We need a robotic lawn mower for our own-brand garden range: a mulching mower that stays inside a boundary wire and finds its way back to its dock. It's for families with up to 1,200 m² of grass who won't pay specialist prices. We sell it at €599, so it can't cost us more than about €200 ex works, and we plan 20,000 a year. It cuts 240 mm wide, at heights from 30 to 55 mm, and runs 1.5 hours on a charge. The whole lawn should be cut every three days, mowing and charging for up to 16 hours a day. It has to climb 45 % slopes.

Some things are fixed. It uses the 25.2 V, 4 Ah pack we already buy (136 x 70 x 42 mm, 0.78 kg) and our existing dock. The dock's two sprung contacts are 230 mm apart and 88 mm above the ground. Each needs a flat metal land of at least 45 x 18 mm, facing forward and turned 13° outward, and they feed 29.4 V at 1.8 A. Mower and dock share a carton, so keep the mower within 700 x 510 x 320 mm and 14 kg. It lives outdoors all season, to IP24. It must meet EN 50636-2-107, and I want the blades standing within 2 s of someone pressing stop or lifting the machine. Water in the electronics and dead batteries cause most of our returns, so owners must be able to change battery and blades with a screwdriver, without opening the electronics.

The contract maker is an injection moulder with an assembly line. They have no hot-runner moulds, and everything is put together by hand with ordinary screwdrivers.

**Design reasoning**

## What the lawn and the slope ask

- **Slope.** 45 % is 24°. At the 14 kg limit, with a tenth of the load as rolling drag, the push is 14 × 9.81 × (0.41 + 0.09) = 69 N.
- **Area.** At 0.31 m/s a 240 mm cut sweeps 0.314 × 0.24 × 3,600 = 271 m² an hour. A 1.5 h run and about 2.5 h of charging allow four runs in 16 hours: 1,630 m² of path a day, or four times the lawn in three days. That leaves room for the overlap of random paths.
- **Knocks.** I let one rear wheel carry the whole machine for a moment: 14 × 9.81 = 137 N.
- **Safety.** Bump, lift and stop must each be sensed, whichever side the machine is taken from.

## Choosing the layout

| Question | Taken | Alternative | Why it loses |
|---|---|---|---|
| Drive | two rear wheels, two front casters | four driven wheels | two more 0.82 kg gearmotors bring 12 kg to 13.6 before mounts, and cost too much |
| Cutter | disc with three swinging blades | rigid bar | a 240 x 40 x 2 steel bar weighs 150 g and holds 33 J at 2,900 rpm; a 2.5 g blade holds about 1.2 J and folds back |
| Cutting height | cutter slides in the chassis | chassis moves on its wheels | 40 mm of travel would take the charging lands off the dock's contacts |
| Setting it | by hand | motor | a third drive, with its bridge and sensor, for a rare adjustment; the price rules it out |
| Obstacles | whole shell floats | fixed shell, sensing strip in front | the strip feels neither a side knock nor a lift |
| Water | sealed bay under an open shell | sealed shell | a seal about 1.5 m long would have to follow 10 mm of movement |

The axle lies under the rear, the disc 190 mm ahead of it and the caster spindles 384 mm ahead. The blade circle stays 170 mm behind the nose and over 100 mm inside the flanks. The price of that safety distance is an uncut strip along walls.

## Two wheels that climb

Each wheel is 200 mm across, with two rows of 24 spikes 7 mm high. The slope asks 69 N × 0.1 m / 2 = 3.4 N m of each. A 25 W brushless motor with a 120:1 planetary gearbox gives 4 N m rated and 8 peak. If one wheel does all the work it needs 6.9 N m, within the peak. 3,600 rpm / 120 gives 30 rpm, or 0.31 m/s.

A 6901 bearing and a lip seal sit in a moulded mount, which an O-ring seals to the tub. The shaft ends in an 11 mm stub with flats. The 137 N knock acts 23 mm outboard of the stub's root: 3.2 N m, or 44 MPa if the stub is counted as a 9 mm round. The flats drive a steel hub inside the plastic rim, so the nut clamps steel on steel and can't creep loose.

There is no parking brake. Gear friction has to hold the mower on a slope; shorted windings only slow it once it creeps. If a test on a 45 % slope with the power off shows any creep, each wheel motor must get a brake that a spring closes, before release.

## A cutter that slides and stays dry

A 75 W motor drives the disc directly: 0.24 N m at 2,900 rpm is 73 W, and the tips run at 36 m/s. Each blade pulls on its screw with 0.0025 kg × 0.102 m × (304 rad/s)² = 24 N. A guard rides up and down with the disc. Its skirt reaches 6 mm below the blades, and in front it has slots 8 to 9 mm wide that let grass in.

The motor's cup slides on two 8 mm rods, and a rubber bellows closes the gap to the tub. A finger on the cup rests on a helical cam with a 50 mm lead, so 288° of knob gives 40 mm, from 25 to 65 mm, with a click every 5 mm. Since the cup only rests there, it can ride up over a stone at all but the highest setting. About 15 N of weight turns the cam back with 15 × 0.05 / 2π = 0.12 N m. The sprung ball holds 21 N × tan 25° × 20 mm = 0.20 N m without friction.

## One shell that feels bumps and lifts

The shell stands on four rubber columns, together 12 N/mm sideways. It moves 10 mm back, 5 forward and 4 to each side before ribs meet the chassis. A magnet in nose and tail faces a three-axis Hall sensor each. They trip at 2.5 mm, or 30 N. At full speed the other 7.5 mm pass in 24 ms, so the ribs may still touch.

Each column stands on a steel post that can rise 6 mm against a 4 N spring, so lifting the shell anywhere moves a magnet. If the chassis itself is lifted at the front, the casters drop 8 mm and their magnets leave two more switches.

The stop key is 120 x 40 mm and the highest point of the machine. Two magnets in it hold two Hall switches closed, so a lost magnet also stops the mower. Pressed down, it lands on ribs under its long walls, and its pivots carry no blow.

## Keeping water out

Tub and cover meet on a silicone gasket, squeezed from 4.6 to 3.5 mm by 14 screws. The battery has its own pocket in the tub's underside, with a hatch; only a grommet joins it to the electronics.

Battery, motor and sensor leads plug into one main board. The cutter's leads hang in an arch that follows the height travel. Leads to the cover lie in loops, long enough to unplug it. Two glands in the front wall, 122 mm above the ground, pass the charging and caster leads. Peak currents add up to 5 + 2 × 2.5 = 10 A, the rating of the fuse.

## Pieces, materials, processes

At 20,000 a year every large piece earns its own mould. A shell a minute takes 333 hours a year.

| Pieces | Material | Process |
|---|---|---|
| shell, front lid, trims, band, knob, key, cover, bezels, wheel covers, badge | ASA, for sun | injection moulding |
| rear lid | PC | injection moulding |
| tub, hatch, guard, wheel rims | PP-GF30 | injection moulding |
| motor cup and mounts, disc, caster forks | PA6-GF30, for stiffness | injection moulding |
| cam; caster wheels | acetal; PP | injection moulding |
| tyres | TPE | moulded over the rims |
| bellows; rim gasket | EPDM; silicone | press moulding |
| hatch gasket, battery pads, display film | silicone, foam, PET | die cutting |
| wheel hubs | steel C10C, zinc-plated | cold heading |
| caster pins, shell posts | stainless 304 | cold heading |
| springs | stainless 304 | coiling |
| disc hub | aluminium A380 | die casting, broaching |
| blades | stainless 420 | stamping, hardening, grinding |
| charging plates | nickel-plated brass | stamping |
| four boards | FR4 | etching, soldering |

Without hot runners, the shell is fed by a thick cold runner round the nose with a gate on each side. The farthest point is an estimated 637 mm away, 182 times the 3.5 mm wall. That is long, and the first mould trial must prove it. The shell's ribs are 1.2 to 1.5 mm thick at their free edges, but draft thickens the tall ones to about 3 mm at the skin, so the same trial must show whether they leave sink marks.

Motors, bearings, seals, rubber columns, magnets, switches, display and keypad are bought.

## Building it and opening it

The tub takes inserts, glands, drives and casters, then rods, bellows, cam and cutter, then the boards. The cover arrives with display, keypad, switch and key fitted. Knob, lids and trims follow, then battery, guard, disc and wheels. The shell goes on last, held from below by four springs and clips.

An owner reaches the battery by eight cross-head screws and the blades by three slotted ones. The badge is glued over the nose trim's screws, so changing the front lid costs a badge.

## Check against the brief

- **Cut 240 mm:** met, a blade circle of 2 × 120 mm.
- **Height 30 to 55 mm:** met, 25 to 65 mm. Raising it is stiff: an estimated 1.0 to 1.9 N m on a 54 mm knob when dry. A trial with wet hands must show whether the knob has to grow or the cam's lead to shrink.
- **1.5 h a charge:** to be tested; 1.54 h on paper, once the controller can hold the current down. With the cutter always at full speed, 4 Ah at an estimated mean of 2.7 A gives 1.48 h, about a minute short. So the controller must slow the cutter in thin grass and hold the mean of a run, with the current of any wheel brakes, to 2.6 A: 4 / 2.6 = 1.54 h. The model still counts on 2.7 A. The cutter takes an estimated 2 A of the mean, so at equal torque 5 % less speed on average saves the 0.1 A. The test must also show that the slower blades still cut cleanly.
- **1,200 m² in three days:** to be tested; four passes on paper.
- **45 % slope:** torque met, 3.4 of 4 N m; grip and holding still to be tested.
- **Pack and dock:** met; the pack lies between foam pads, and the lands are 48 x 21 mm at 88 mm height, 230 mm apart and turned 13° outward. I've assumed that the pack has a 3-way MR30 socket and a thermistor: does yours?
- **Boundary wire and way home:** to be tested; two coils in the nose read the wire.
- **Size:** met, 626 x 456 x 283 mm within 700 x 510 x 320.
- **Mass:** met on an estimate of 12 kg, against 14.
- **IP24 and a season outdoors:** to be tested.
- **EN 50636-2-107, blades standing in 2 s:** missed for one way of lifting and for rolling over, otherwise to be tested; I estimate 1 to 1.5 s with the windings shorted. Lifting the chassis itself by its tail moves neither the shell's magnets nor the casters, so no sensor stops the blades. Before release a weighted roller must ride on the ground between the rear wheels and, when it drops, take its magnet away from a switch inside the tub's floor. A trial in wet, uneven grass must show that it neither jams nor trips in hollows. The model still lacks this roller, its magnet and its switch, as well as any wheel brakes. It has no tilt sensor either; the main board must get one that stops the blades if the mower rolls over.
- **Battery and blades by screwdriver:** met.
- **No hot runners:** not shown yet; every mould is planned with cold runners, but the shell's long flow is the risk. Its filling must be worked out before the mould is cut, and gates or wall changed if it falls short.
- **Hand assembly with screwdrivers:** missed in part; nuts, clips, pressed bearings and heat-set inserts also need spanners, pliers, a small press and a heated tool. Can the maker add these?
- **€200:** not costed; parts, moulds and assembly must be priced before release. Hand-set height, two driven wheels and moulded hinge pivots serve it.

design.py (build123d, millimetres) builds the pieces and their assembly, and ends with product, the parts list, where each made piece names the folder of its shop programs. Its other words: bodies: what moves as one, the first standing still; joins: how the copies of a body hold; joints: a tree, each at 0 in the pose drawn; holds_by: the pair that keeps a setting, or hand, or load; lifted: off the floor for this move; stops: copies that meet at the end of a range; couples: gears, screws, belts and cables; followers: pushed along until they touch; rolls: how it runs on the floor; springs: their two ends; cables: drawn only; order: each copy with the way it comes from, and how far; show: about six seconds of the product at work; along: threaded on before the wire is fixed; in_place: wound, tied or threaded where it sits; yearly: how many are made in a year; spec: the ratings, loads, sizes and flows of such a product; turn: leaves its place by turning; drives: what moves each axis; tools: tool points with their payload; unit: two parts of one bought reducer or screw. Part 1 of 3:

FILE: design.py
"""Boundary-wire robotic mulching mower, 240 mm cut. x forward, y left, z up; origin on the ground under the rear axle."""
import functools
import math
from itertools import accumulate

from build123d import *


def polar(r, degrees, centre=(0, 0)):
    return centre[0] + r * math.cos(math.radians(degrees)), centre[1] + r * math.sin(math.radians(degrees))


def sides(points):
    """Each point, and its twin on the other side."""
    return [(p[0], s * p[1], *p[2:]) for p in points for s in (1, -1)]


# ---------------------------------------------------------------- sizes: floating shell
WALL = 3.5
BLEND, THIN_BLEND, ROOT_BLEND = WALL / 2, 1.2, 1  # inside corners of mouldings: between walls, between thin walls, and at the roots of bosses
WHEEL_R = 100
AXLE_Z = WHEEL_R
DOME = [(-150, 238), (-120, 254), (-85, 264), (-20, 269), (80, 267), (150, 266), (200, 260), (240, 253), (305, 236), (358, 219), (390, 208), (422, 192), (452, 174), (490, 146)]  # centre line
DOME_FALL = 0.0012  # the dome falls away to each side by this x y squared
# Half rings from tail to nose: the shoulder under the flank, and the crease above it.
SHOULDER = [(-146, 0, 150), (-143, 75, 150), (-136, 140, 152), (-125, 180, 154), (-100, 198, 157), (-45, 201, 160), (10, 201, 160), (70, 201, 161), (120, 201, 161), (175, 201, 161), (258, 200, 161), (335, 199, 163), (392, 188, 152), (430, 164, 133), (454, 130, 119), (469, 70, 115), (475, 0, 114)]
CREASE = [(-122, 0, 252), (-112, 58, 250), (-97, 112, 245), (-91, 160, 232), (-78, 188, 221), (-40, 195, 222), (8, 194, 223), (60, 190, 223), (105, 175, 231), (165, 170, 231), (248, 158, 221), (315, 144, 208), (372, 133, 194), (409, 125, 180), (431, 107, 174), (447, 58, 172), (452, 0, 173)]
SKIRT_Z, SILL_Z, TAIL_Z = 36, 40, 138  # lower edges of bumper, sill and tail
BUMPER = [  # foot, lower crease, upper crease, shelf
    [(170, 0, 20), (190, 190, 20), (250, 226, 20), (310, 228, 20), (360, 228, 20), (400, 224, 20), (431, 209, 20), (451, 176, 20), (463, 130, 20), (475, 70, 20), (480, 0, 20)],
    [(173, 0, 118), (193, 188, 118), (250, 224, 114), (310, 226, 105), (360, 226, 98), (399, 222, 93), (429, 207, 90), (449, 175, 86), (461, 130, 86), (473, 70, 86), (478, 0, 86)],
    [(195, 0, 158), (213, 160, 158), (255, 189, 152), (310, 189, 141), (358, 190, 131), (396, 193, 125), (425, 192, 122), (445, 170, 120), (458, 128, 118), (471, 69, 116), (476, 0, 115)],
    [(235, 0, 162), (242, 125, 162), (268, 150, 155), (310, 152, 143), (350, 150, 133), (378, 150, 125), (394, 148, 122), (408, 138, 121), (422, 113, 121), (435, 62, 121), (440, 0, 121)]]
BUMPER_REAR = 250
NOTCH = [(-200, 260, 0), (243, 260, 0), (278, 188, 3), (345, 183, 300), (400, 168, 140), (441, 139, 40), (500, 85, 0)]  # what the notches over the bumper leave, in plan at NOTCH_Z
NOTCH_Z = 105
FIN = [(226, 180, 0), (254, 224, 2), (290, 224, 0), (290, 180, 0)]
FIN_TOP = [(150, 60, 0), (240, 60, 0), (240, 142, 0), (150, 183, 0)]  # across: y, z
SILL = {90: [(226, 20, 0), (224.5, 103, 1.5), (190, 110, 0)], 262: [(226, 20, 0), (224.5, 95, 1.5), (190, 124, 0)]}  # sections at two x
ARCH = [(0, 150, 0), (141, 150, 0), (135, 215, 6), (119, 223, 50), (98, 225, 0), (0, 225, 0)]  # radius, y
ARCH_R, ARCH_LEAN = 104, 3.2  # below the axle its front edge leans forward, where the mould's halves shut on each other
WELL_Y, WELL_X = 169, (-130, 45)  # the wall inside a wheel arch
OPENING = [(-117, 0, 300), (-114, 89, 10), (-88, 108, 12), (24, 112, 6), (74, 146, 10), (190, 146, 500), (300, 124, 500), (370, 97, 300), (422, 74, 6), (430, 0, 300)]
LIP, BEVEL = 12, 4  # turned down round the opening
PLATE_AT, PLATE_TURN = (463.5, 115, 88), 13  # centre of a charging plate's seat, and its angle in plan
PLATE_W, PLATE_H, PLATE_T = 54, 21, 0.8
BEZEL_RIM, BEZEL_T = 3, 2.2
STUMP = 0.4  # more room at each end of the seats of bezels and badge, for the stump of a gate
TAB_W, TAB_L, TAB_LEAD, TAB_HOLE, TAB_HOLE_AT = 6.3, 14, 0.9, 1.7, 4.5  # a 6.3 x 0.8 tab to IEC 61210
FLAG_L = 11  # of the receptacle on it
HOOK_GRIPS, ARM_L, ARM_T, ARM_SLIT = {0: 4, 180: 2.9}, 17.5, 1.3, 1  # of a bezel's upper and lower hooks
WINDOW_W, WINDOW_H = 57, 18  # in the shell, behind a bezel
POSTS = [(320, 136), (-42, 151)]  # the shell stands on four rubber columns, each on a post that can rise in the cover
COLUMN_D, COLUMN_L, COLUMN_PLATE, COLUMN_M, COLUMN_STUD, COLUMN_SOCKET = 20, 30, 1.5, 6, 10, 6
POST_AF, POST_COLLAR, POST_GUIDE, POST_BORE, POST_PAD = 13, 2.5, 14, 8.3, 12
POST_TIP = 0.5 - POST_COLLAR - COLUMN_SOCKET
BUMP, NUDGE, SWAY, LIFT = 10, 5, 4, 6  # the shell gives way backward, forward, to each side and upward
STOP_Z, NOSE_STOP_Y, TAIL_STOP_Y, FLANK_STOP_X = 144, 50, 40, -85  # ribs of the shell, which meet the cover's flange
CORE_CLIP, CORE_D = (458, 72, 122), 2.2  # a slit rib holds each core of the charging lead
GUSSETS = [(x, 203) for x in (150, 185, 220, 280, 310)]  # x and inner edge of the ribs behind sill and bumper
SHELL_MAGNETS, MAGNET_Z, MAGNET_D, MAGNET_T = [(440, 0), (-127.5, 0)], 160, 15, 8  # in nose and tail

# ---------------------------------------------------------------- sizes: console
TRIM_WALL = 2.4
# x, half width and height of the lip's top, half width and height of the crease, crown
CONSOLE = [(-118, 83, 243, 68, 255, 2), (-75, 94, 248, 73, 263, 3), (-20, 102, 252, 73, 268, 5), (35, 106, 254, 73, 270, 6), (95, 107, 254, 71, 268, 7), (155, 106, 251, 67, 262, 7),
           (215, 103, 244, 62, 255, 6), (273, 96, 230, 61, 242, 5), (325, 87, 213, 58, 229, 5), (370, 73, 199, 48, 216, 4), (415, 49, 186, 37, 201, 3)]
CONSOLE_ENDS = [(-112, 160, 0), (406, 160, 0), (402, 192, 4), (376, 236, 0), (376, 300, 0), (-106, 300, 0)]  # from the side
NOSE_Z, DECK_Z, TAIL_DECK_Z = 184, 251, 242  # flats of the red deck
NOSE_SEAT = 209  # where the nose trim is screwed down, under its badge
CONSOLE_FOOT = [(-200, 100), (-200, 239), (-90, 239, 200), (-20, 245, 400), (30, 247, 400), (130, 245), (130.5, 247), (160, 246), (161, 243.5), (215, 237, 300), (273, 223, 300), (325, 206, 200), (361, 195), (363, NOSE_Z), (500, NOSE_Z), (500, 100)]
SEAM = 0.8
TAIL_SEAM, TAIL_TOP, TAIL_Y = -88, 258.5, 66
REAR_SEAM = [(19, 0, 200), (16, 72, 3), (41, 130, 0)]
FRONT_SEAM = [(150, 0, 200), (146, 68, 3), (177, 130, 0)]
NOSE_SEAM = [(327, 0, 0), (327, 47, 2), (365, 48, 1.5), (363, 69.5, 14), (351, 77, 1), (355, 130, 0)]
REAR_HOLLOW = [(5, 40, 0), (32, 53, 5), (62, 53, 2)]  # finger recesses of the band
FRONT_HOLLOW = [(110.5, 57, 2), (132, 57, 5), (160, 36, 0)]
SCOOP = (145, 196, 29, 20, 275, 258)  # raised grip of the front lid: x, half width and height at its rear and its tip
BADGE, BADGE_T = [(335, 40, 2), (360, 41, 2)], 1
KEY_X, KEY_Y, KEY_TOP, KEY_CROWN = (66, 106), 60, 283, 8
KEY_PIVOT, KEY_TRAVEL, KEY_ARM_Y = (38, 258), 4, 56.5  # x, z; degrees
KEY_MAGNETS, KEY_SPRINGS, KEY_SEAT = sides([(96.5, 10, 266.5)]), sides([(90, 28)]), 272
TURRET, TURRET_TOP, TURRET_WALL = (82, 90.7, -17, 17, 3), 272, 2.2  # closed, under the key; the stop board stands in it
STUB_D, STUB_L, CRADLE_T = 5, 7, 3.2  # moulded pivots of lids and key
# Each lid's lugs run on past the hinge as tails, which meet blocks on the deck when it stands open
LID_OPEN, LUG_T = 85, 4.2
FRONT_HINGE, FRONT_LUG_Y, FRONT_CRADLE_Y, FRONT_STUB_D, FRONT_TAIL = (356, 213), 51.3, 45.4, 5.5, (23, -14)
REAR_HINGE, REAR_LUG_Y, REAR_TAIL = (-95, 253), 40, (-9.4, -4.2)
FRONT_CATCH, REAR_CATCH = (205, 0, 250), (1, 55, 257)  # where the two magnets of a lid meet
CATCHES = [FRONT_CATCH, *sides([REAR_CATCH])]
BAND_SCREWS, NOSE_SCREWS, TAIL_SCREWS = sides([(54, 75), (128, 74)]), sides([(347, 24)]), [(-96, y) for y in (-56.5, 0, 56.5)]
TRIM_SEAT = 2  # under the head of a trim's screw

# ---------------------------------------------------------------- sizes: chassis
HOOD = [(-112, 125, 25), (40, 125, 25), (70, 148, 25), (215, 148, 40), (290, 108, 60), (352, 90, 60), (412, 70, 25)]  # the cover at its foot
BAY = [*HOOD[:-1], (412, 78, 25), (412, 24, 6), (427, 14, 8)]  # the sealed bay at its rim; its snout brings a sensor close to the shell's magnet
RIM_Z, RIM_W = 153, 15  # where cover and tub meet
GASKET_W, GASKET_H, GASKET_FOOT, GASKET_TAPER = 3, 4.6, 0.8, 16  # the rim's gasket narrows to a crest, so that it doesn't bow the flanges between their screws
FLANGE_TOP = RIM_Z + WALL
RIM_SCREWS = sides([(-122.5, 55), (-68, 135.5), (90, 158.5), (195, 158.5), (265, 133), (386, 94), (422.5, 36)])
LEG_Z, POST_GRIP, RETURN_L = FLANGE_TOP + POST_COLLAR + COLUMN_L, POST_GUIDE + LIFT + 1.6, POST_GUIDE - WALL + LIFT
FLOOR_Z, SUMP_Z, STEP_X = 96, 55, 46  # undersides of the tub over the cutter and at the axle
TUB_WALL, TUB_DRAFT, PORT_WALL = 4, 2, 2  # walls are thinner where glands, vent and switch go through
FLOOR_TOP = FLOOR_Z + TUB_WALL
LEAD_COMBS, LEAD_Z, LEAD_NOTCHES = (160, 250), 116, {-87: 3.5, -96: 5, -106: 5}  # x; z; y and diameter of the leads that run to the nose
COVER_SIDE = [(-200, 100, 0), (-200, 110, 0), (-78, 222, 20), (150, 229, 200), (265, 208, 100), (328, NOSE_Z, 30), (500, NOSE_Z, 0), (500, 100, 0)]
COVER_END = [(100, -200, 0), (186, -200, 0), (232, -102, 0), (232, 102, 0), (186, 200, 0), (100, 200, 0)]  # z, y: the shoulders fall away
DECK_SIDE = [(-200, 140, 0), (-200, TAIL_DECK_Z, 0), (-78, TAIL_DECK_Z, 5), (-68, DECK_Z, 5), (150, DECK_Z, 100), (215, 243, 100), (273, 228, 100), (342, 207, 0), (342, 140, 0)]
# Half of the deck in plan, with two recesses in its side
DECK = [(-104.8, 61.7, 5.5), (-83.3, 61.7, 3.5), (-83.3, 89.2, 5.5), (-20, 98.7, 300), (35, 102.5, 300), (95, 103.4, 300), (137, 102.6, 5.5), (142, 94.3, 3.5),
        (172, 93.3, 3.5), (176.5, 101.6, 5.5), (224.5, 98, 5.5), (229, 94.7, 3.5), (273, 88.7, 200), (319, 79.7, 5.5)]
DECK_GAP, DECK_EDGE = TRIM_WALL + 0.6, 3  # under the console's face; radius of its upper edge
BATTERY, BATTERY_X, BATTERY_Y = (42, 136, 70), -63, -14
BATTERY_PLUG, BATTERY_SOCKET = (12, 5.5, 18), Pos(0, BATTERY[1] / 2 - 8, 14) * Rot(-90, 0, 0)  # an MR30 plug
POCKET_Y, FOAM_T, FOAM_GAP = 84, 5, 3.4
BATTERY_BAY, BATTERY_END = (BATTERY_X - 23, BATTERY_X + 23, -POCKET_Y, POCKET_Y, 3.5), BATTERY_Y + BATTERY[1] / 2 + 1.5
HATCH_Z = SUMP_Z - 1.5
POCKET_TOP = HATCH_Z + BATTERY[2] + 2 * FOAM_GAP
HATCH_SCREWS = [(BATTERY_X + x, y) for x in (-31, 31) for y in (-56, 0, 56)] + sides([(BATTERY_X, POCKET_Y + 8)])
GROMMET_AT, VENT_AT, GLAND_Y, GLAND_Z = (-77, 70), (352, 0), 42, 122  # the glands are in the tub's front wall
MAGNET_SEAT = (6.1, 3)  # for a glued 6 x 3 magnet
PILOT, SMALL_PILOT = 3.4, 2.3  # for 4.2 and 2.9 thread-forming screws
PRESS = 0.08  # interference of pins and bearings in moulded seats; each is also held by a shoulder at both ends
INSERT_HOLE = 5 - PRESS  # an M4 insert is melted in; its knurl stands 0.3 further out

# ---------------------------------------------------------------- sizes: boards
BOARD_T = 1.6
MAIN_BOARD, MAIN_Z, MAIN_SCREWS = [(-106, 56, 3), (-68, 56, 3), (-68, 83, 3), (76, 83, 3)], 146, [(x, y) for x in (-60, 68) for y in (-75, 0, 75)]  # half of its outline
PANEL_BOARD, PANEL_Z, PANEL_SCREWS = [(-41, 44, 3), (102, 44, 3)], 238.3, sides([(-35, 38), (14, 38), (96, 38)])
LOOP_BOARD, LOOP_Z, LOOP_SCREWS = [(370, 62, 3), (402, 62, 3), (402, 8, 3), (421, 8, 3)], 148, sides([(388, 28)])
STOP_BOARD, STOP_X, STOP_HEADER = [(0, 13.5, 1), (28.6, 13.5, 1)], 84.9, (2.5, 10.2, 5.5)  # stands on the display board
STOP_HEADER_X = STOP_X + BOARD_T + STOP_HEADER[0] / 2
LCD_X, LCD = -14, (30, 62)
KEYPAD_X, KEYPAD, TAIL_SLOT = -47, (20, 86, 0.8), (6.5, 18.5)  # the keypad's flat lead leaves from its back; the slot passes its JST XH plug
SWITCH_AT, SWITCH_FACE, SWITCH_HOLE = (-30, 62), (-11.5, 11.5, -8.5, 8.5, 1), (19.8, 13)  # the standard cut-out for a panel of 2 to 3 mm
RAIN_X, RAIN_Y, RAIN_DISH = 45, 4.5, 3  # two pins on the floor of a dish
RAIN_PINS = sides([(RAIN_X, RAIN_Y)])
SEAL_T, SEAL_GAP = 1, 0.8  # sealing washers and the switch's gasket, free and squeezed
SQUEEZE = (SEAL_T - SEAL_GAP) / 2
# JST sockets of the main board: series, ways, x, y, angle
SOCKETS = {"battery": ("VH", 3, -58, 47, 90), "switch": ("VH", 2, -58, 24, 90), "display": ("XH", 8, -59, -37, 90),
           "left phases": ("VH", 3, -20, 74, 180), "left halls": ("XH", 5, 44, 75, 0), "right phases": ("VH", 3, -20, -74, 0), "right halls": ("XH", 5, 44, -75, 0),
           "cutter phases": ("VH", 3, 66, 48, 90), "cutter halls": ("XH", 5, 68, 22, 90), "sensors": ("XH", 6, 68, -22, 90), "nose": ("VH", 6, 66, -50, 90)}
PANEL_SOCKET, KEYPAD_SOCKET, LOOP_SOCKET = ("XH", 8, 26, 0, 90), ("XH", 6, -35, 0, 90), ("XH", 6, 377, 0, 90)
FUSE_AT = (-45, 35)  # a mini blade fuse in a holder
PITCH, PLUG_H = {"VH": 3.96, "XH": 2.5}, {"VH": 16.5, "XH": 9.8}

# ---------------------------------------------------------------- sizes: wheel drives
PAD_Y, PAD_BORE, PAD_SCREWS = 140, 50, [(x, z) for x in (-26, 26) for z in (-26, 26)]  # face of the tub that takes a motor mount
GEAR_Y, GEAR_D, GEAR_L, MOTOR_L, GEAR_RATIO = 156, 42, 52, 60, 120
GEAR_PILOT, GEAR_SCREWS = 25, [polar(18, 45 + 90 * k) for k in range(4)]  # pilot and bolt circle of a 42 mm planetary gearbox
SHAFT_D, SHAFT_TIP, SHAFT_FLATS = 12, 11, 9  # the flatted end passes through bearing and seal without touching
WHEEL_Y = 180  # the tyre's inner face; the wheel's own z runs outward from here
TREAD_W, TREAD_R, TYRE_T, SPIKES, SPIKE_ANGLE = 35, 93, 3.5, 24, 7
RING_R = 82.5
RING_FOOT = [(RING_R + 1, TREAD_W - 3), (RING_R + 0.05, TREAD_W - 2)]  # a chamfer fills the corner at its foot, under the tyre
WEB = (15, 18.5)
SLEEVE_D, SLEEVE_Z, SLEEVE_AF, SLEEVE_HEX, SLEEVE_PLAY, SLEEVE_LEAD = 17, (-5, WEB[1] + 0.3), 22, 10, 0.1, 1.5  # the steel hub
SPOKE_ANGLE = 98
CAP_BACK, CAP_FLOOR, CAP_TOP, CAP_WALL, CAP_BLEND = 20, 25, 36, 2, 1.6
CAP_GATE_Y = 78.3  # a flat on its skirt keeps the stump of the gate clear of the rim
CAP_DISH = [(-9, 10, 0), (79, 10, 0), (78.5, 35, 1.6), (74.5, 35, 1.6), (66, CAP_FLOOR, 3), (-9, CAP_FLOOR, 0)]  # radius, z
SPOKE = [(9, 11, 0), (22, 11, 0), (50, 19, 3), (57, 41, 0), (66, 35, 0), (75, 0, 0)]  # half of a split spoke that points along x
SPOKE_WINDOW = [(25, 1.8, 1), (55, 10, 2), (62, 29, 1), (70, 12, 30)]
WEB_RECESS = (58.5, 65, -14, 14, 3)  # in the rim, behind each of the cover's windows
HOOK_R, HOOK_Z = 69.8, 6  # where the cover's hooks catch behind the rim
HOOK_W, HOOK_TAPER = 10.4, 4  # a hook's width at its root; its sides lean, for the mould's halves shut along them

# ---------------------------------------------------------------- sizes: casters
CASTER_AT, TRAIL, CASTER_R, CASTER_W = (384, 124), 23, 40, 28
CROWN_Z, FORK_Y, PIN_D, GROOVE_D, GROOVE_W = 82, 19.6, 7.95, 7, 0.95  # the pins slip through 8 mm bores
CASTER_DROP, BUSH_FLANGE = 8, 1  # a caster drops when it leaves the ground
SWIVEL_BUSH = (10, 10, 15)  # diameter, length and flange
SWIVEL_D = 7.8  # the spindle falls freely through its 8 mm bushes, which close when they are pressed in
EAR_Z = RIM_Z - WALL
SPINDLE_GRIP, AXLE_GRIP = EAR_Z + BUSH_FLANGE + CASTER_DROP - CROWN_Z, 2 * FORK_Y
SPINDLE_TAIL = 5.5
DROP_Z, DROP_SCREWS = CROWN_Z + SPINDLE_GRIP + SPINDLE_TAIL + 1.5, sides([(-9, 7)])  # a Hall switch over each spindle

# ---------------------------------------------------------------- sizes: cutter and height adjustment, drawn at 45 mm
CUT_X, CUT_R, CUT_Z, CUT_TRAVEL = 190, 120, 45, 20
BLADE, BLADE_HOLE, BLADE_R, BLADE_BEVEL = (35, 18, 0.6), 5.8, 94, 20  # a standard mower razor blade
BLADE_REACH = math.sqrt(CUT_R ** 2 - (BLADE[1] / 2) ** 2) - BLADE_R
DISC_Z, HUB_Z, SHAFT_END, CUTTER_SHAFT = CUT_Z + 1, 52, 50.5, 10
HUB_BORE, HUB_SCREWS = (8, 3), [polar(15, 60 + 120 * k) for k in range(3)]
CUP_Z, CUP_R, CUP_RIM, CUP_TOP = 69, 38, 162, 180
CUTTER_D, CUTTER_L = 57, 62
CUTTER_SCREWS, GUARD_SCREWS = [polar(19, 45 + 90 * k) for k in range(4)], [polar(33, 90 * k) for k in range(4)]
COLLAR_R, COLLAR_TOP = 45, 111
ROD_Y, ROD_D, ROD_Z, ROD_L, ROD_FLOAT, GUIDE_Z, BUSH_D, BUSH_L = 66, 8, 100, 120, 0.5, 135, 10, 8
KNOB_X, TERRACE_Z, KNOB_R, KNOB_TOP = 278, 212, 27, 232
CAM_Z, CAM_R, CAM_LEAD, FINGER_T, FINGER_R = 128, (24, 28), 50, 4, 1.5
SPINDLE_R, KNOB_BORE, CAM_BEARING = 6, (10, 3.8), TERRACE_Z - 8  # the cam's spindle in its O-ring; diameter and flat of its end
KNOB_TURN, CLICKS, DETENT_R = 360 * CUT_TRAVEL / CAM_LEAD, 9, 20  # to each side; a click every 5 mm
BALL_Z, DETENT_FLOOR = 212.5, 195.5
DETENT_FLANK = 25  # slope of the knob's notches, flat enough for a dry ball not to wedge in its bore
SEAL_R, SEAL_FLOOR, SEAL_TOP, SEAL_MOUTH = SPINDLE_R + 1.25, TERRACE_Z + 5.5, TERRACE_Z + 7.5, TERRACE_Z + 8.5  # the room of that 12 x 1.5 O-ring
SEAL_LEAD, SPINDLE_STEP = 18, TERRACE_Z + 9  # above the room, spindle and bore lead the greased ring in at this angle, to ISO 3601-2


# ---------------------------------------------------------------- helpers
def lean(degrees):
    return math.tan(math.radians(degrees))


def whole(half):
    """A closed outline from its left half."""
    return [*half, *((p[0], -p[1], *p[2:]) for p in reversed(half) if p[1])]


def box(x0, x1, y0, y1, r=0):
    return [(x0, y0, r), (x1, y0, r), (x1, y1, r), (x0, y1, r)]


def outline(corners, grow=0, z=0):
    """The wire through corners (x, y, radius) at height z, grown outward by grow."""
    points = [Vector(c[0], c[1], z) for c in corners]
    way = math.copysign(1, sum(a.cross(b).Z for a, b in zip(points, points[1:] + points[:1])))
    bends = []
    for k, corner in enumerate(corners):
        u, v = (points[k] - points[k - 1]).normalized(), (points[(k + 1) % len(points)] - points[k]).normalized()
        turn = math.atan2(u.cross(v).Z, u.dot(v))
        tip = points[k] + Vector(u.Y + v.Y, -u.X - v.X) * (way * grow / (1 + u.dot(v)))
        r = max(corner[2] + grow * way * math.copysign(1, turn), 0.4) if corner[2:] and corner[2] else 0
        run = r * abs(math.tan(turn / 2))
        bends.append((tip - u * run, tip + (v - u).normalized() * (r / math.cos(turn / 2) - r), tip + v * run) if r else (tip,))
    edges = []
    for bend, following in zip(bends, bends[1:] + bends[:1]):
        edges += [Edge.make_three_point_arc(*bend)] if len(bend) == 3 else []
        edges.append(Edge.make_line(bend[-1], following[0]))
    return Wire(edges)


def prism(corners, z0, z1, grow=0, draft=0):
    """An outline extruded from z0 to z1; with draft it narrows toward z1."""
    if not draft:
        return Solid.extrude(Face(outline(corners, grow, z0)), (0, 0, z1 - z0))
    return Solid.make_loft([outline(corners, grow, z0), outline(corners, grow - lean(draft) * abs(z1 - z0), z1)], ruled=True)


def across(corners, grow=0, y0=-300, y1=300):
    """A side view (x, z, radius), extruded along y."""
    return Plane.XZ * prism(corners, -y1, -y0, grow)


def turned(corners):
    """A section (radius, z, corner radius), revolved about z."""
    return Solid.revolve(Plane.XZ * Face(outline(corners)), 360, Axis.Z)


def peg(d, z0, z1, draft=0, at=(0, 0)):
    """A round boss or pin, d across at its tip z1 and wider toward z0 by its draft."""
    return Pos(at[0], at[1]) * turned([(0, z0), (d / 2 + lean(draft) * abs(z1 - z0), z0), (d / 2, z1), (0, z1)])


def tube(bore, outer, z0, z1):
    return turned(box(bore / 2, outer / 2, z0, z1))


def rib(a, b, z0, z1, t=1.8):
    """A rib from a to b in plan, t thick at its free edge z1."""
    n = (Vector(b) - Vector(a)).normalized().cross(Vector(0, 0, t / 2))
    return prism([tuple(Vector(p) + n * s)[:2] for p, s in ((a, 1), (b, 1), (b, -1), (a, -1))], z1, z0, draft=-0.6)


def cored(d, mouth, floor, at=(0, 0)):
    """A blind hole with draft, d across where a screw grips."""
    depth = abs(floor - mouth)
    return peg(d - 2 * lean(0.6) * (depth - min(depth / 2, 6)), mouth, floor, 0.6, at)


def boss(at, root, tip, depth):
    """A boss for a 2.9 screw that stands from root to tip, and its pilot hole from the tip."""
    way = math.copysign(1, root - tip)
    return peg(6, root, tip, 0.7, at), cored(SMALL_PILOT, tip - 0.5 * way, tip + depth * way, at)


def stub(at, y0, y1, d=STUB_D):
    """A moulded pivot along y."""
    return Pos(at[0], 0, at[1]) * Rot(-90, 0, 0) * turned([(0, y0), (d / 2, y0), (d / 2, y1, 0.6), (0, y1)])


def about(hinge, corners, degrees=0):
    """Corners of a side view, measured from a hinge and swung about it from x toward z."""
    return [(*polar(math.hypot(x, z), math.degrees(math.atan2(z, x)) + degrees, hinge), *radius) for x, z, *radius in corners]


def slab(corners, y0, y1, edge, root):
    """A side view (x, z, radius), from y0 to y1 at its free edge and thicker toward its root."""
    return across(corners) & prism(box(-500, 500, y0, y1), edge, root, draft=-0.6)


def cheek(corners, y, parting, t=2.8):
    """A lug from its side view (x, z, radius), t thick at the height of the parting line."""
    thin = t / 2 - 30 * lean(0.7)
    return across(corners) & Plane.YZ * prism([(y + s * w, parting + s * dz) for s in (1, -1) for w, dz in ((thin, -30), (t / 2, 0), (thin, 30))], -500, 500)


def cradle(at, y, floor, d=STUB_D, rear=9, front=9):
    """An open bearing for a stub. Its cheeks slope down to the deck."""
    (x, z), r = at, d / 2 + 0.2
    side = [(x - rear, floor), (x - r - 4.5, z + 1.5), (x + r + 4.5, z + 1.5), (x + front, floor)]
    return slab(side, y - CRADLE_T / 2, y + CRADLE_T / 2, z + 2, floor - 1) - across(box(x - r, x + r, z - r, 400, r - 0.1))


def lid_stop(hinge, tail, degrees, y0, y1, floor):
    """The wall on the deck against which a lid's tail lies flat, and its buttress."""
    reach, edge = tail
    top, foot = about(hinge, [(0.8 * reach, edge), (1.4 * reach, edge)], degrees)
    way, y = math.copysign(1, -reach), y1 - 3
    wall = slab([top, foot, (top[0] + 2.8 * way, foot[1]), (top[0] + 2.5 * way, top[1])], y0, y1, top[1] + 1, floor)
    return wall + slab([(top[0] + way, top[1]), (top[0] + way, foot[1]), (top[0] + 14 * way, foot[1]), (top[0] + 5 * way, top[1])], y - 1.2, y + 1.2, top[1] + 1, floor)


def near(builder, *points):
    """The edge of the part that lies nearest to each point."""
    edges = builder.edges()
    return [min(edges, key=lambda e: min((e.position_at(k / 8) - Vector(p)).length for k in range(1, 8))) for p in points]


def brim(solid, up=1):
    """The edges in which a solid's drafted walls meet its top (up = 1) or its bottom (up = -1)."""
    walls = [edge for face in solid.faces() if abs(face.normal_at().Z) < 0.1 for edge in face.edges()]
    return [edge for face in solid.faces() if up * face.normal_at().Z > 0.1 for edge in face.edges() if edge in walls]


def softened(shape, radius, up=1):
    """A solid with its brim rounded."""
    return shape.solid().fillet(radius, brim(shape.solid(), up))


def both(solid):
    return [solid, solid.mirror(Plane.XZ)]


def lofted(rings, wall):
    """The left half of a body that spans rings (x, y, z) from tail to nose, sunk by wall. Its first ring is lowered to z = 10, and it runs on plumb above the last."""
    rings = [[Vector(p) for p in ring] for ring in rings]
    steps = [0, *accumulate((b - a).length for a, b in zip(rings[1], rings[1][1:]))]
    curve = lambda ring: Edge.make_spline(ring, [Vector(0, ring[1].Y / steps[1], 0), Vector(0, -ring[-2].Y / (steps[-1] - steps[-2]), 0)], parameters=steps, scale=False)
    sunk = []
    for i, ring in enumerate(rings):
        line, points = curve(ring), []
        for k, p in enumerate(ring):
            spans = [rings[j + 1][k] - rings[j][k] for j in (i - 1, i) if 0 <= j < len(rings) - 1]
            a, b = (span.cross(line.tangent_at(p)).normalized() for span in (spans[0], spans[-1]))
            points.append(p - (a + b) * (wall / (1 + a.dot(b))))
        sunk.append(points)
    sunk = [[Vector(p.X, p.Y, 10) for p in sunk[0]], *sunk[1:], [Vector(p.X, p.Y, sunk[-1][0].Z + 60) for p in sunk[-1]]]
    return Solid.make_loft([Wire([curve(ring), Edge.make_line(ring[-1], ring[0])]) for ring in sunk], ruled=True)


# ---------------------------------------------------------------- shell
@functools.cache
def dome(wall=0, drop=0):
    """All that lies under the shell's top."""
    line = Edge.make_spline([(x, 0, z - drop) for x, z in DOME])
    top = [Vector(x, 0, z - drop) + line.tangent_at((x, 0, z - drop)).cross(Vector(0, -wall * 1.05, 0)) for x, z in DOME]
    foot = [top[-1], Vector(top[-1].X, 0, 0), Vector(top[0].X, 0, 0), top[0]]
    side = Wire([Edge.make_spline(top), *(Edge.make_line(a, b) for a, b in zip(foot, foot[1:]))])
    return Solid.make_loft([Pos(0, y, -DOME_FALL * y * y) * side for y in (-20, 110, 240)])


def ceiling():
    """All that lies under the inside of the shell's top, less the lip that hangs round the opening."""
    lip = prism(whole(OPENING), 150, 300, WALL - 1.9, -1) - dome(0, LIP)
    with BuildPart() as room:
        add(dome(WALL))
        add(lip - (dome(0, LIP / 2) & across(box(-200, OPENING[1][0] + 10, 0, 300))), mode=Mode.SUBTRACT)  # shallower where it meets the tail's wall
        fillet([edge for edge in room.edges(Select.NEW) if edge.center().Y > 0], THIN_BLEND)
    return room.part


@functools.cache
def shell_body(wall=0):
    """The left half of the shell as a solid, sunk by wall."""
    nose = (1.5, 1.005) if wall else (-30, 0.9)  # in front the flank ends inside the bumper
    foot = [(x + nose[0], y * nose[1], 20) if x > NOTCH[2][0] else (x - 4 * (x < 0), y * 1.02, 20) for x, y, _ in SHOULDER]
    crest = [tuple(c + 0.2 * (c - s) for s, c in zip(*pair)) for pair in zip(SHOULDER, CREASE)]
    with BuildPart() as bumper:
        add(lofted(BUMPER, wall))
        fillet(near(bumper, BUMPER[2][5]), BLEND if wall else 2.5)
        fillet(near(bumper, BUMPER[1][5]), 6 - wall)
        add(across([(BUMPER_REAR - 4, 0), (600, 0), (600, 170), (BUMPER_REAR + 12, 170), (BUMPER_REAR + 6, 110)], -wall), mode=Mode.INTERSECT)
    with BuildPart() as body:
        add(lofted([foot, SHOULDER, crest], wall))
        fillet(near(body, SHOULDER[9]), 10 - wall)
        add(ceiling() if wall == WALL else dome(wall), mode=Mode.INTERSECT)
        if not wall:
            fillet(near(body, CREASE[9]), 8)
        add(prism(FIN, 90, 180, -wall, 1.5) & Plane.YZ * prism(FIN_TOP, 200, 300, -wall))
        add(prism(whole(NOTCH), NOTCH_Z - 100, 300, 100 * lean(3) - wall, 3), mode=Mode.INTERSECT)
        add(bumper.part)
        add(Solid.make_loft([Plane.YZ * outline([(170, 0), (s[0][0] + 0.4, 0), *s[1:], (170, s[-1][1])], -wall, x) for x, s in SILL.items()], ruled=True))
        arch = Face(outline([(r or 40, *rest) for r, *rest in ARCH], -wall))
        add(Pos(0, 0, AXLE_Z) * Solid.revolve(Rot(0, 8, 0) * arch, 180, -Axis.Y))
    return body.part.solid()


def underside():
    """All that lies under the shell's lower edge, wheel openings included."""
    step, knee = BUMPER_REAR - 8, AXLE_Z + 6
    edge = [(-400, TAIL_Z), (60, TAIL_Z), (ARCH_R, knee), (ARCH_R + (knee - SILL_Z) * lean(ARCH_LEAN), SILL_Z), (step, SILL_Z), (step + 1, SKIRT_Z), (700, SKIRT_Z), (700, -90), (-400, -90)]
    return across(edge, 0, -400, 400).fuse(*(on_axle(s) * peg(2 * ARCH_R, WELL_Y + 3, 400) for s in (1, -1)))


def opening(grow=0):
    return prism(whole(OPENING), 300, 150, grow + 1.5, 1.5)


PLATE_FACE = box(-PLATE_W / 2, PLATE_W / 2, -PLATE_H / 2, PLATE_H / 2, 2)


def plate_place(side):
    """Frame of a charging plate: x across, y up, z out of the nose."""
    x, y, z = PLATE_AT
    return Pos(x, side * y, z) * Rot(0, 0, side * PLATE_TURN) * Plane.YZ.location


def terminal(side):
    """Frame at the tip of a plate's inner terminal."""
    return plate_place(side) * Pos(side * (PLATE_T - PLATE_W) / 2, 0, BEZEL_T - TAB_L)


def plate_seat():
    """The flat for the left bezel, and the window behind it, which draws out along x."""
    window = plate_place(1) * Face(outline(box(-WINDOW_W / 2, WINDOW_W / 2, -WINDOW_H / 2, WINDOW_H / 2, 1), z=0.1))
    seat = [(x + math.copysign(STUMP, x), y, r) for x, y, r in PLATE_FACE]
    return [plate_place(1) * prism(seat, 0, 6, BEZEL_RIM + 0.2), Solid.extrude(window, (-9, 0, 0))]


def stop_rib(edge, way, gap, length):
    """A rib of the shell that stands a gap away from an edge of the cover's flange, and runs on to the skin."""
    start = gap + (FLANGE_TOP - STOP_Z) * lean(0.6)
    return rib(polar(start, way, edge), polar(start + length, way, edge), 260, STOP_Z, 1.5)


def make_shell():
    (front_x, front_y), (clip_x, clip_y, clip_z), margin = POSTS[0], CORE_CLIP, opening(0.5)
    with BuildPart() as fittings:  # legs, stops, wheel well, gussets, crossed ribs for the magnets, and the clip for a core
        for x, y in POSTS:
            add([peg(12, 260, LEG_Z, 0.5, (x, y)), rib((x, y - 11), (x, y + 18), 260, LEG_Z, 1.3), rib((x - 13, y), (x + 13, y), 260, LEG_Z, 1.3)])
        add([s for at in POSTS for s in (cored(COLUMN_M + 1 - PRESS, LEG_Z - 1, LEG_Z + COLUMN_STUD + 1, at), peg(5, LEG_Z, 262, 0.5, at))], mode=Mode.SUBTRACT)
        add([stop_rib((HOOD[-1][0] + RIM_W, NOSE_STOP_Y), 0, BUMP, 35), stop_rib((HOOD[0][0] - RIM_W, TAIL_STOP_Y), 180, NUDGE, 20),
             stop_rib((front_x, front_y + POST_PAD), 90, SWAY, 40), stop_rib((FLANK_STOP_X, HOOD[0][1] + RIM_W), 90, SWAY, WELL_Y - HOOD[0][1] - RIM_W - SWAY)])
        add([rib(*(polar(s * (MAGNET_D / 2 + 3), way, at) for s in (1, -1)), 260, MAGNET_Z, 1.5) for at in SHELL_MAGNETS for way in (45, 135)])
        add([rib((WELL_X[0], WELL_Y), (WELL_X[1], WELL_Y), 260, TAIL_Z + 1, 1.4), *(rib((at, y), (at, 235), 140, 55, 1.2) for at, y in GUSSETS)])
        add(rib((clip_x - 5, clip_y), (480, clip_y), 190, clip_z - 8, 1.4) - Pos(clip_x, clip_y) * prism(box(-CORE_D / 2, CORE_D / 2, -3, 3), clip_z - 9, clip_z + CORE_D, draft=0.6))
    with BuildPart() as room:
        add(shell_body(WALL))
        add(fittings.part, mode=Mode.SUBTRACT)
    with BuildPart() as shell:
        add(shell_body())
        add(opening(), mode=Mode.SUBTRACT)
        chamfer([e for e in shell.edges() if e.center().Y > 1 and e.center().Z > 175 and abs(e.tangent_at().Z) < 0.8 and margin.is_inside(e.position_at(0.5))], BEVEL)
        add([room.part, underside()], mode=Mode.SUBTRACT)
        add([*plate_seat(), *(peg(MAGNET_D + 0.1, MAGNET_Z - 1, MAGNET_Z + MAGNET_T, 0.6, at) for at in SHELL_MAGNETS)], mode=Mode.SUBTRACT)
        mirror(about=Plane.XZ)
    return shell.part


def make_shell_post():
    """Screws into the foot of a rubber column. Its shank slides in the cover, and its clip carries the chassis when the shell is lifted."""
    r, m = PIN_D / 2, COLUMN_M / 2
    with BuildPart() as post:
        with BuildSketch():
            RegularPolygon(POST_AF / 2, 6, major_radius=False)
        extrude(amount=-POST_COLLAR)
        add(turned([(0, POST_TIP), (m - 0.6, POST_TIP), (m, POST_TIP + 0.6), (m, -1), (r, -1), *clip_end(POST_GRIP)]))
    return post.part


def make_bezel():
    """Moulded round its charging plate. Four barbs catch behind the shell, each on an arm that runs along the window's edge."""
    outer, inner = WINDOW_H / 2 - 0.1, WINDOW_H / 2 - 0.1 - ARM_T
    with BuildPart() as bezel:
        add(prism(PLATE_FACE, 0, BEZEL_T, BEZEL_RIM))
        chamfer(bezel.edges().group_by(Axis.Z)[-1], 0.6)
        for turn, grip in HOOK_GRIPS.items():
            side, tip = Rot(0, 0, turn) * Plane.YZ.location, [(outer - 0.4, -grip - 3), (inner + 0.1, -grip - 3)]
            add(side * prism(box(inner, outer, -ARM_SLIT - 0.5, 0.5), -3.5, 3.5))  # post
            add(side * prism([(inner, -ARM_SLIT), (outer, -ARM_SLIT), (outer, -grip), *tip], -ARM_L, ARM_L))
            with GridLocations(2 * ARM_L - 5, 0, 2, 1):
                add(side * prism([(inner + 0.1, -grip), (outer + 0.8, -grip), (outer + 0.8, -grip - 0.5), *tip], -2.5, 2.5))
        add(Pos(0, 0, BEZEL_T) * make_charging_plate(), mode=Mode.SUBTRACT)
    return bezel.part


def tab_holes():
    return [Pos(s * PLATE_W / 2, 0, TAB_HOLE_AT - TAB_L) * Rot(0, -90 * s, 0) * peg(TAB_HOLE, 0, PLATE_T) for s in (1, -1)]


def make_charging_plate():
    """Each end is bent back as a blade terminal, with a lead-in and a hole for the receptacle's latch."""
    t, end = PLATE_T, PLATE_W / 2
    tab = whole([(1, TAB_W / 2), (TAB_LEAD - TAB_L, TAB_W / 2), (-TAB_L, TAB_W / 2 - TAB_LEAD)])
    with BuildPart() as plate:
        add(prism(PLATE_FACE, -t, 0))
        with PolarLocations(0, 2):
            add(prism(box(end - 2 * t - 1, end + 1, -TAB_W / 2 - 1, TAB_W / 2 + 1), -1, 1), mode=Mode.SUBTRACT)  # bend relief
            add(across([(end - 3, 0), (end, 0, 2 * t), (end, -TAB_L), (end - t, -TAB_L), (end - t, -t, t), (end - 3, -t)]) & Plane.ZY * prism(tab, -end - 1, 0))
        add(tab_holes(), mode=Mode.SUBTRACT)
    return plate.part


# ---------------------------------------------------------------- console
@functools.cache
def console(wall=0, draft=2):
    """Lids, band and trims as one solid, sunk by wall, and run on downward."""
    sections = []
    for x, lip_y, lip_z, crease_y, crease_z, crown in CONSOLE:
        half = [(150, lip_y + (lip_z - 150) * lean(draft), 0), (lip_z, lip_y, 3), (crease_z, crease_y, 5), (crease_z + 1.6 * crown, 0, 0.47 * crease_y ** 2 / crown)]
        sections.append(Plane.ZY * outline(whole(half), -wall, -x))
    with BuildPart() as body:
        add(Solid.make_loft(sections))
        add(across(CONSOLE_ENDS, -wall), mode=Mode.INTERSECT)
        if not wall:
            fillet([e for e in body.edges() if e.center().X > 378 and e.center().Z > 170 and min(v.X for v in e.vertices()) > 378 and e.geom_type != GeomType.LINE], 2.8)
    return body.part


def between(rear, front):
    """The plan of what lies between two seams."""
    return whole([*rear, *reversed(front)])


def within(plan):
    """All that lies within a plan, less half a seam."""
    return prism(plan, 170, 300, 0.8 - SEAM / 2, 0.6)


def trim(plan, body=None, room=None):
    """The part of the console's skin that lies within a plan."""
    with BuildPart() as part:
        add((body or console()) & within(plan))
        add([room or console(TRIM_WALL), across(CONSOLE_FOOT)], mode=Mode.SUBTRACT)
    return part.part


def screw_well(at, seat, top):
    """A trim's boss for a 2.9 screw that goes in from above, and its bore."""
    return peg(10, top, seat, 0.7, at), peg(6.4, top, seat + TRIM_SEAT, 0.7, at) + peg(3.3, seat - 1, seat + TRIM_SEAT + 1, 0, at)


def under_trim(*solids):
    """The console's room, less bosses and ribs that hang from its skin."""
    return console(TRIM_WALL).cut(*solids)


def magnet_boss(at, root):
    """A hollow boss, and the seat in which a 6 x 3 magnet is glued."""
    way = math.copysign(1, root - at[2])
    return peg(9.5, root, at[2], 0.7, at) - peg(4, at[2] - way, root + way, 0.6, at), peg(MAGNET_SEAT[0], at[2] - 0.5 * way, at[2] + MAGNET_SEAT[1] * way, 0, at)


def scoop(wall=0):
    x0, x1, w0, w1, z0, z1 = SCOOP
    return Solid.make_loft([Plane.ZY * outline(whole([(z - 12, w + 16, 0), (z, w, 1)]), -wall, -x) for x, w, z in ((x0, w0, z0), (x1, w1, z1))], ruled=True)


FRONT_PLAN = between(FRONT_SEAM, NOSE_SEAM)
TAIL_BACK = about(FRONT_HINGE, [(8.8, 2), (9.3, -2.6), (FRONT_TAIL[0], -11)])  # the upper edge of the front lid's tail, from the skin's edge down
STUB_ROOT, STUB_ROOT_H = 47.3, 6  # y at which a stub leaves its pad, whose face leans back up to the skin


def make_front_lid():
    (x, z), (reach, edge) = FRONT_HINGE, FRONT_TAIL
    holder, pocket = magnet_boss(FRONT_CATCH, 280)
    faces = FRONT_LUG_Y - LUG_T / 2, FRONT_LUG_Y + LUG_T / 2, z + edge - 1, 250
    lug = slab(about(FRONT_HINGE, [(-44, 35), (-44, 13), (-4, edge, 10), (12, edge), (12, 35)]), *faces)
    tail = slab([*TAIL_BACK, (x + reach - 0.3, z + edge, 0.8), (x + 5, z + edge), (x + 5, TAIL_BACK[0][1])], *faces)
    pad = prism(box(x - FRONT_STUB_D / 2, x + FRONT_STUB_D / 2, FRONT_CRADLE_Y, FRONT_LUG_Y), z, 240, 0.1, -0.7)  # ties the stub to the skin
    root = Plane.YZ * prism([(STUB_ROOT, z), (FRONT_LUG_Y, z), (FRONT_LUG_Y - 2, z + STUB_ROOT_H), (STUB_ROOT + STUB_ROOT_H * lean(6), z + STUB_ROOT_H)], x - FRONT_STUB_D / 2 - 0.05, x + FRONT_STUB_D / 2 + 0.05)
    room = (console(TRIM_WALL) + scoop(TRIM_WALL)).cut(holder, *both(lug), *both(pad))
    with BuildPart() as lid:
        add(trim(FRONT_PLAN, console() + scoop(), room))
        add([*both(tail), *both(root), *both(stub(FRONT_HINGE, FRONT_LUG_Y, FRONT_LUG_Y - LUG_T / 2 - STUB_L - 1, FRONT_STUB_D))])
        add(pocket, mode=Mode.SUBTRACT)
    return lid.part


REAR_PLAN = between([(TAIL_SEAM, 0, 0), (TAIL_SEAM, 130, 0)], REAR_SEAM)


def make_rear_lid():
    holders, pockets = zip(*(magnet_boss(at, 290) for at in sides([REAR_CATCH])))
    apron = prism(whole([(10, 41, 0), (30, 41, 0)]), 300, DECK_Z + 8, draft=0.6) - prism(whole([(0, 0, 0), (0, 72, 0), *reversed(REAR_SEAM[:2])]), 240, 300, -TRIM_WALL - 1, 1)
    side = [REAR_TAIL, (10, REAR_TAIL[1], 4), (40, 13.5), (7.6, 9), (7, 4.5), (-3, 4.5, 3), (-10, 0.8), (-10, -0.8)]
    lug = cheek(about(REAR_HINGE, side), REAR_LUG_Y, REAR_HINGE[1], LUG_T)
    with BuildPart() as lid:
        add(trim(REAR_PLAN, room=under_trim(*holders, apron)))
        add([*both(lug), *(s for way in (1, -1) for s in both(stub(REAR_HINGE, REAR_LUG_Y, REAR_LUG_Y + way * (LUG_T / 2 + CRADLE_T + 1))))])
        add(pockets, mode=Mode.SUBTRACT)
    return lid.part


KEY_PLAN = box(*KEY_X, -KEY_Y, KEY_Y, 4)


def make_console_band():
    x, z = KEY_PIVOT
    bosses, pilots = zip(*(boss(at, 290, DECK_Z, 15 if at[0] < KEY_X[0] else 10) for at in BAND_SCREWS))
    rims = [prism(whole(REAR_HOLLOW), z + 5, 300, TRIM_WALL - 0.4, -0.6), prism(whole(FRONT_HOLLOW), z + 6, 300, TRIM_WALL - 0.6, -0.6)]
    keeper = rib((x - 4, KEY_ARM_Y + 5.5), (x + 4, KEY_ARM_Y + 5.5), 290, z + STUB_D / 2 + 0.2)  # closes the key's cradle
    stop = rib((KEY_X[0] - 6, KEY_ARM_Y - 4), (KEY_X[0] - 6, KEY_ARM_Y + 4), 290, z + 4.5)  # the key's arms rise against it
    with BuildPart() as band:
        add(trim(between(REAR_SEAM, FRONT_SEAM), room=under_trim(*bosses, *rims, *both(keeper), *both(stop))))
        add([prism(whole(hollow), 300, 250, 0.8, 1) for hollow in (REAR_HOLLOW, FRONT_HOLLOW)], mode=Mode.SUBTRACT)
        add([prism(KEY_PLAN, 300, 250, 1.2, 1), *pilots], mode=Mode.SUBTRACT)
    return band.part

def make_nose_trim():
    x, z = FRONT_HINGE
    bosses, bores = zip(*(screw_well(at, NOSE_SEAT, 240) for at in NOSE_SCREWS))
    keeper = rib((x - 4, FRONT_CRADLE_Y - 3), (x + 4, FRONT_CRADLE_Y - 3), 240, z + FRONT_STUB_D / 2 + 0.2)  # closes the lid's cradle
    seam = [(at + 1.2, max(y - 0.6, 0), r) for at, y, r in NOSE_SEAM]
    with BuildPart() as nose:
        add(trim(between(seam, [(450, 0, 0), (450, 130, 0)]), room=under_trim(*bosses, *both(keeper))))
        add([prism(whole([(at, y + STUMP, r) for at, y, r in BADGE]), 200, 260, 0.2) - console(BADGE_T - 0.2), *bores], mode=Mode.SUBTRACT)
    return nose.part


def make_badge():
    with BuildPart() as badge:
        add(prism(whole(BADGE), 200, 260) & console(-0.2))
        add(console(BADGE_T - 0.2), mode=Mode.SUBTRACT)
    return badge.part


def tail_body(wall=0):
    return console(wall) & prism(box(-200, 0, -TAIL_Y, TAIL_Y), TAIL_DECK_Z - 10, TAIL_TOP - wall, -wall, 1)


def make_tail_trim():
    bosses, bores = zip(*(screw_well(at, TAIL_DECK_Z, 270) for at in TAIL_SCREWS))
    slot = prism(box(REAR_HINGE[0] - 6.5, 0, REAR_LUG_Y - LUG_T / 2, REAR_LUG_Y + LUG_T / 2, 1.5), 245, 270, 0.5)
    with BuildPart() as tail:
        add(trim(between([(-150, 0, 0), (-150, 130, 0)], [(TAIL_SEAM - 0.6, 0, 0), (TAIL_SEAM - 0.6, 130, 0)]), tail_body(), tail_body(TRIM_WALL).cut(*bosses)))
        add([*both(slot), *bores], mode=Mode.SUBTRACT)
    return tail.part


def key_body(wall=0):
    r = (KEY_Y ** 2 + KEY_CROWN ** 2) / (2 * KEY_CROWN)
    with BuildPart() as body:
        add(prism(KEY_PLAN, KEY_PIVOT[1] - wall, 300, -wall, 2))
        add(Pos(0, 0, KEY_TOP - r) * Rot(0, 90, 0) * peg(2 * (r - wall), 0, 200), mode=Mode.INTERSECT)
        fillet(body.faces().sort_by(Axis.Z)[-1].edges(), 3.4 - wall)
    return body.part


def make_stop_key():
    x, z = KEY_PIVOT
    holders, pockets = zip(*(magnet_boss(at, KEY_TOP - 1.5) for at in KEY_MAGNETS))
    seats = [turned([(1.5, 290), (1.8, KEY_SEAT - 3), (2.9, KEY_SEAT - 3), (3, KEY_SEAT), (4, KEY_SEAT), (4.3, 290)]).moved(Pos(at)) for at in KEY_SPRINGS]
    arm = cheek([(x - 4.5, z - 4.5, 4), (x + 8, z - 4.5, 4), (x + 14, z, 0), (KEY_X[0] + 2, z, 0), (KEY_X[0] + 2, z + 4.5, 0), (x - 4.5, z + 4.5, 4)], KEY_ARM_Y, z)
    with BuildPart() as key:
        add(key_body())
        add(key_body(TRIM_WALL).cut(*seats), mode=Mode.SUBTRACT)
        add([*holders, *both(arm), *both(stub(KEY_PIVOT, KEY_ARM_Y, KEY_ARM_Y + 1.4 + STUB_L))])
        add(pockets, mode=Mode.SUBTRACT)
    return key.part


# ---------------------------------------------------------------- chassis
def rim_ring(inner, outer, z0, z1, draft=0):
    """A band that follows the bay's outline; with draft it narrows toward its top z1."""
    return prism(whole(BAY), z0, z1, outer, draft) - prism(whole(BAY), z0 - 1, z1 + 1, inner - lean(draft), -draft)


def outrigger(x, y, root):
    """Carries a post of the shell: a shelf from the cover's wall at root, two gussets, and the guide that hangs under it."""
    shelf = prism([(x - 24, root - 8, 0), (x - 20, y + POST_PAD, 4), (x + 20, y + POST_PAD, 4), (x + 24, root - 8, 0)], RIM_Z, FLANGE_TOP)
    slope = Plane.YZ * prism([(root - 9, RIM_Z + 1), (y + 6, RIM_Z + 1), (y + 6, FLANGE_TOP + 1), (root - 9, FLANGE_TOP + 28)], x - 30, x + 30)
    gussets = [rib((x + dx, root - 8), (x + dx, y + 5), RIM_Z + 1, FLANGE_TOP + 28, 1.7) & slope for dx in (-17, 17)]
    return [shelf, *gussets, peg(12, RIM_Z + 1, FLANGE_TOP - POST_GUIDE, 1, (x, y))]


def rod_seats(mouth, floor):
    """Blind seats for both guide rods, with lead-ins. The right one is a slot, so that its rod finds the pitch of the cup's guides."""
    r, way = ROD_D / 2 + 0.06, math.copysign(1, floor - mouth)
    seats = [box(CUT_X - r, CUT_X + r, y - r - play, y + r + play, r - 0.05) for y, play in ((ROD_Y, 0), (-ROD_Y, ROD_FLOAT))]
    return [prism(seat, floor, mouth, draft=-0.5) + prism(seat, mouth + 1.2 * way, mouth - 0.2 * way, draft=-30) for seat in seats]


def terrace(wall=0):
    """The room round the height knob; it drains forward."""
    return softened(prism(whole([(KNOB_X - 41, 42, 20), (400, 42, 20)]), TERRACE_Z - wall, 270, wall, -3), BLEND + wall, -1)


@functools.cache
def cover_body(wall=0):
    """The cover above its flange as a solid, sunk by wall."""
    hood = prism(whole(HOOD), RIM_Z + 1 - 2 * wall, 240, -wall, 2) & across(COVER_SIDE, -wall) & Plane.ZY * prism(COVER_END, -500, 200, -wall)
    deck = prism(whole(DECK), DECK_Z + 1, NOSE_Z - 10, -wall, -2) & across(DECK_SIDE, -wall)
    with BuildPart() as body:
        add(softened(hood, BLEND + WALL - wall))
        add(softened(deck, BLEND if wall else DECK_EDGE) & console(DECK_GAP + wall))
        fillet(body.edges(Select.NEW), BLEND + wall / 2)
        add(terrace(wall) - hood, mode=Mode.SUBTRACT)
        fillet(body.edges(Select.NEW), BLEND)
        thin = wall * TURRET_WALL / WALL
        add(prism(box(*TURRET), TURRET_TOP - thin, DECK_Z - 5, -thin, -0.7))
    return body.part


def make_chassis_cover():
    inside, top = DECK_Z - WALL, PANEL_Z + BOARD_T
    panel_bosses, panel_pilots = zip(*(boss(at, DECK_Z - 1, top, 9.5) for at in PANEL_SCREWS))
    catches, pockets = zip(*(magnet_boss(at, root) for at, root in zip(CATCHES, (242.5, DECK_Z - 1, DECK_Z - 1))))
    nose_bosses, nose_pilots = zip(*(boss(at, NOSE_Z - 1, NOSE_SEAT, 22) for at in NOSE_SCREWS))
    tail_bosses = [peg(6, TAIL_DECK_Z - 1, TAIL_DECK_Z - 11.5, 0.7, at) for at in TAIL_SCREWS]
    detent = (KNOB_X + DETENT_R, 0)
    rod_stop = CUP_TOP + CUT_TRAVEL
    dish = box(RAIN_X - 5, RAIN_X + 5, -RAIN_Y - 5, RAIN_Y + 5, 4.5)
    with BuildPart() as cover:
        add(cover_body())
        add(prism(whole(BAY), RIM_Z, FLANGE_TOP, RIM_W))
        fillet(cover.edges(Select.NEW), BLEND)
        add([s for (x, y), root in zip(POSTS, (HOOD[5][1], HOOD[0][1])) for part in outrigger(x, y, root) for s in both(part)])
        add(cover_body(WALL), mode=Mode.SUBTRACT)
        add([*panel_bosses, *nose_bosses, *catches, *(peg(6.6, DECK_Z - 1, top, 0.7, at) for at in RAIN_PINS), *(peg(13, 244.5, rod_stop, 0.7, (CUT_X, y)) for y in (ROD_Y, -ROD_Y)),
             *(peg(2 * SPINDLE_R + 6.5, TERRACE_Z - 1, z, 1, (KNOB_X, 0)) for z in (CAM_BEARING, SEAL_MOUTH))])
        fillet(cover.edges(Select.NEW), ROOT_BLEND)
        add(prism(dish, DECK_Z + RAIN_DISH, DECK_Z - 1, 1.8, -2) - prism(dish, DECK_Z - 2, DECK_Z + RAIN_DISH + 1, draft=-3))
        add([*tail_bosses, *(peg(10.5, TERRACE_Z - 1, z, 0.7, detent) for z in (DETENT_FLOOR - 2.5, BALL_Z + 0.8))])
        beside = (LUG_T + CRADLE_T) / 2 + 0.4
        hinges = [cradle(FRONT_HINGE, FRONT_CRADLE_Y, NOSE_Z - 1, FRONT_STUB_D, 20, 20), lid_stop(FRONT_HINGE, FRONT_TAIL, -LID_OPEN, FRONT_CRADLE_Y, FRONT_LUG_Y + 3, NOSE_Z - 1),
                  *(cradle(REAR_HINGE, REAR_LUG_Y + way * beside, TAIL_DECK_Z - 1, front=13) for way in (1, -1)), lid_stop(REAR_HINGE, REAR_TAIL, LID_OPEN, REAR_LUG_Y - beside, REAR_LUG_Y + beside, TAIL_DECK_Z - 1),
                  cradle(KEY_PIVOT, KEY_ARM_Y + 3.4, DECK_Z - 1)]
        add([s for part in hinges for s in both(part)])
        add([peg(5.8, DECK_Z - 1, DECK_Z + 3, 1, at) for at in KEY_SPRINGS])
        for x in (KEY_X[0] + TRIM_WALL, KEY_X[1]):  # the key lands on both its long walls, so that its arms carry no blow
            add(rib((x - 1, 10 - KEY_Y), (x - 1, KEY_Y - 10), DECK_Z - 1, KEY_PIVOT[1] - (x - KEY_PIVOT[0]) * math.sin(math.radians(KEY_TRAVEL)), 2.4))
        holes = [*panel_pilots, *nose_pilots, *pockets, *(peg(4.6, RIM_Z - 1, RIM_Z + 4, 0, at) for at in RIM_SCREWS)]
        holes += [peg(3.3, inside - 1, DECK_Z + 1, 0, at) for at in BAND_SCREWS] + [cored(SMALL_PILOT, TAIL_DECK_Z + 0.5, TAIL_DECK_Z - 9, at) for at in TAIL_SCREWS]
        holes += [peg(3.3, top - 1, DECK_Z + 1, 0, at) for at in RAIN_PINS] + [peg(POST_BORE, FLANGE_TOP - POST_GUIDE - 1, FLANGE_TOP + 1, 0, at) for at in sides(POSTS)]
        holes += [Pos(x, y) * prism(box(-a / 2, a / 2, -b / 2, b / 2), inside - 1, DECK_Z + 1) for (x, y), (a, b) in (((LCD_X, 0), (LCD[0] + 0.6, LCD[1] + 0.6)), (SWITCH_AT, SWITCH_HOLE), ((KEYPAD_X, 0), TAIL_SLOT))]
        holes += [Pos(SWITCH_AT) * prism(box(*SWITCH_FACE), DECK_Z - PORT_WALL, inside - 0.5, 1, -30)]
        holes += [*rod_seats(rod_stop, ROD_Z + ROD_L + 0.5), *(peg(6.6, ROD_Z + ROD_L, 242, 0.5, (CUT_X, y)) for y in (ROD_Y, -ROD_Y))]
        gland = [(SPINDLE_R + 0.2, SEAL_FLOOR), (SEAL_R, SEAL_FLOOR, 0.3), (SEAL_R, SEAL_TOP - 0.2, 1), (SEAL_R + (SPINDLE_STEP - SEAL_TOP + 0.2) * lean(SEAL_LEAD), SPINDLE_STEP), (0, SPINDLE_STEP)]
        holes += [Pos(KNOB_X, 0) * turned([(0, CAM_BEARING - 1), (SPINDLE_R + 0.7, CAM_BEARING - 1), *gland]), peg(6.2, BALL_Z + 2, DETENT_FLOOR, 0.5, detent)]
        add(holes, mode=Mode.SUBTRACT)
        with Locations((KNOB_X, 0, TERRACE_Z)), PolarLocations(KNOB_R + 7, CLICKS, 180 - KNOB_TURN, 2 * KNOB_TURN, endpoint=True):
            Box(7, 1.4, 1, mode=Mode.SUBTRACT)  # a tick for every 5 mm of cutting height
    return cover.part


def pocket(wall=0):
    """The battery's bay, open to the underside."""
    return softened(prism(box(*BATTERY_BAY), SUMP_Z - 5, POCKET_TOP + wall, wall + 0.1, 1), THIN_BLEND + wall)


PILLARS = [*((at, MAIN_Z) for at in MAIN_SCREWS if at[0] > STEP_X), *((at, LOOP_Z) for at in LOOP_SCREWS)]
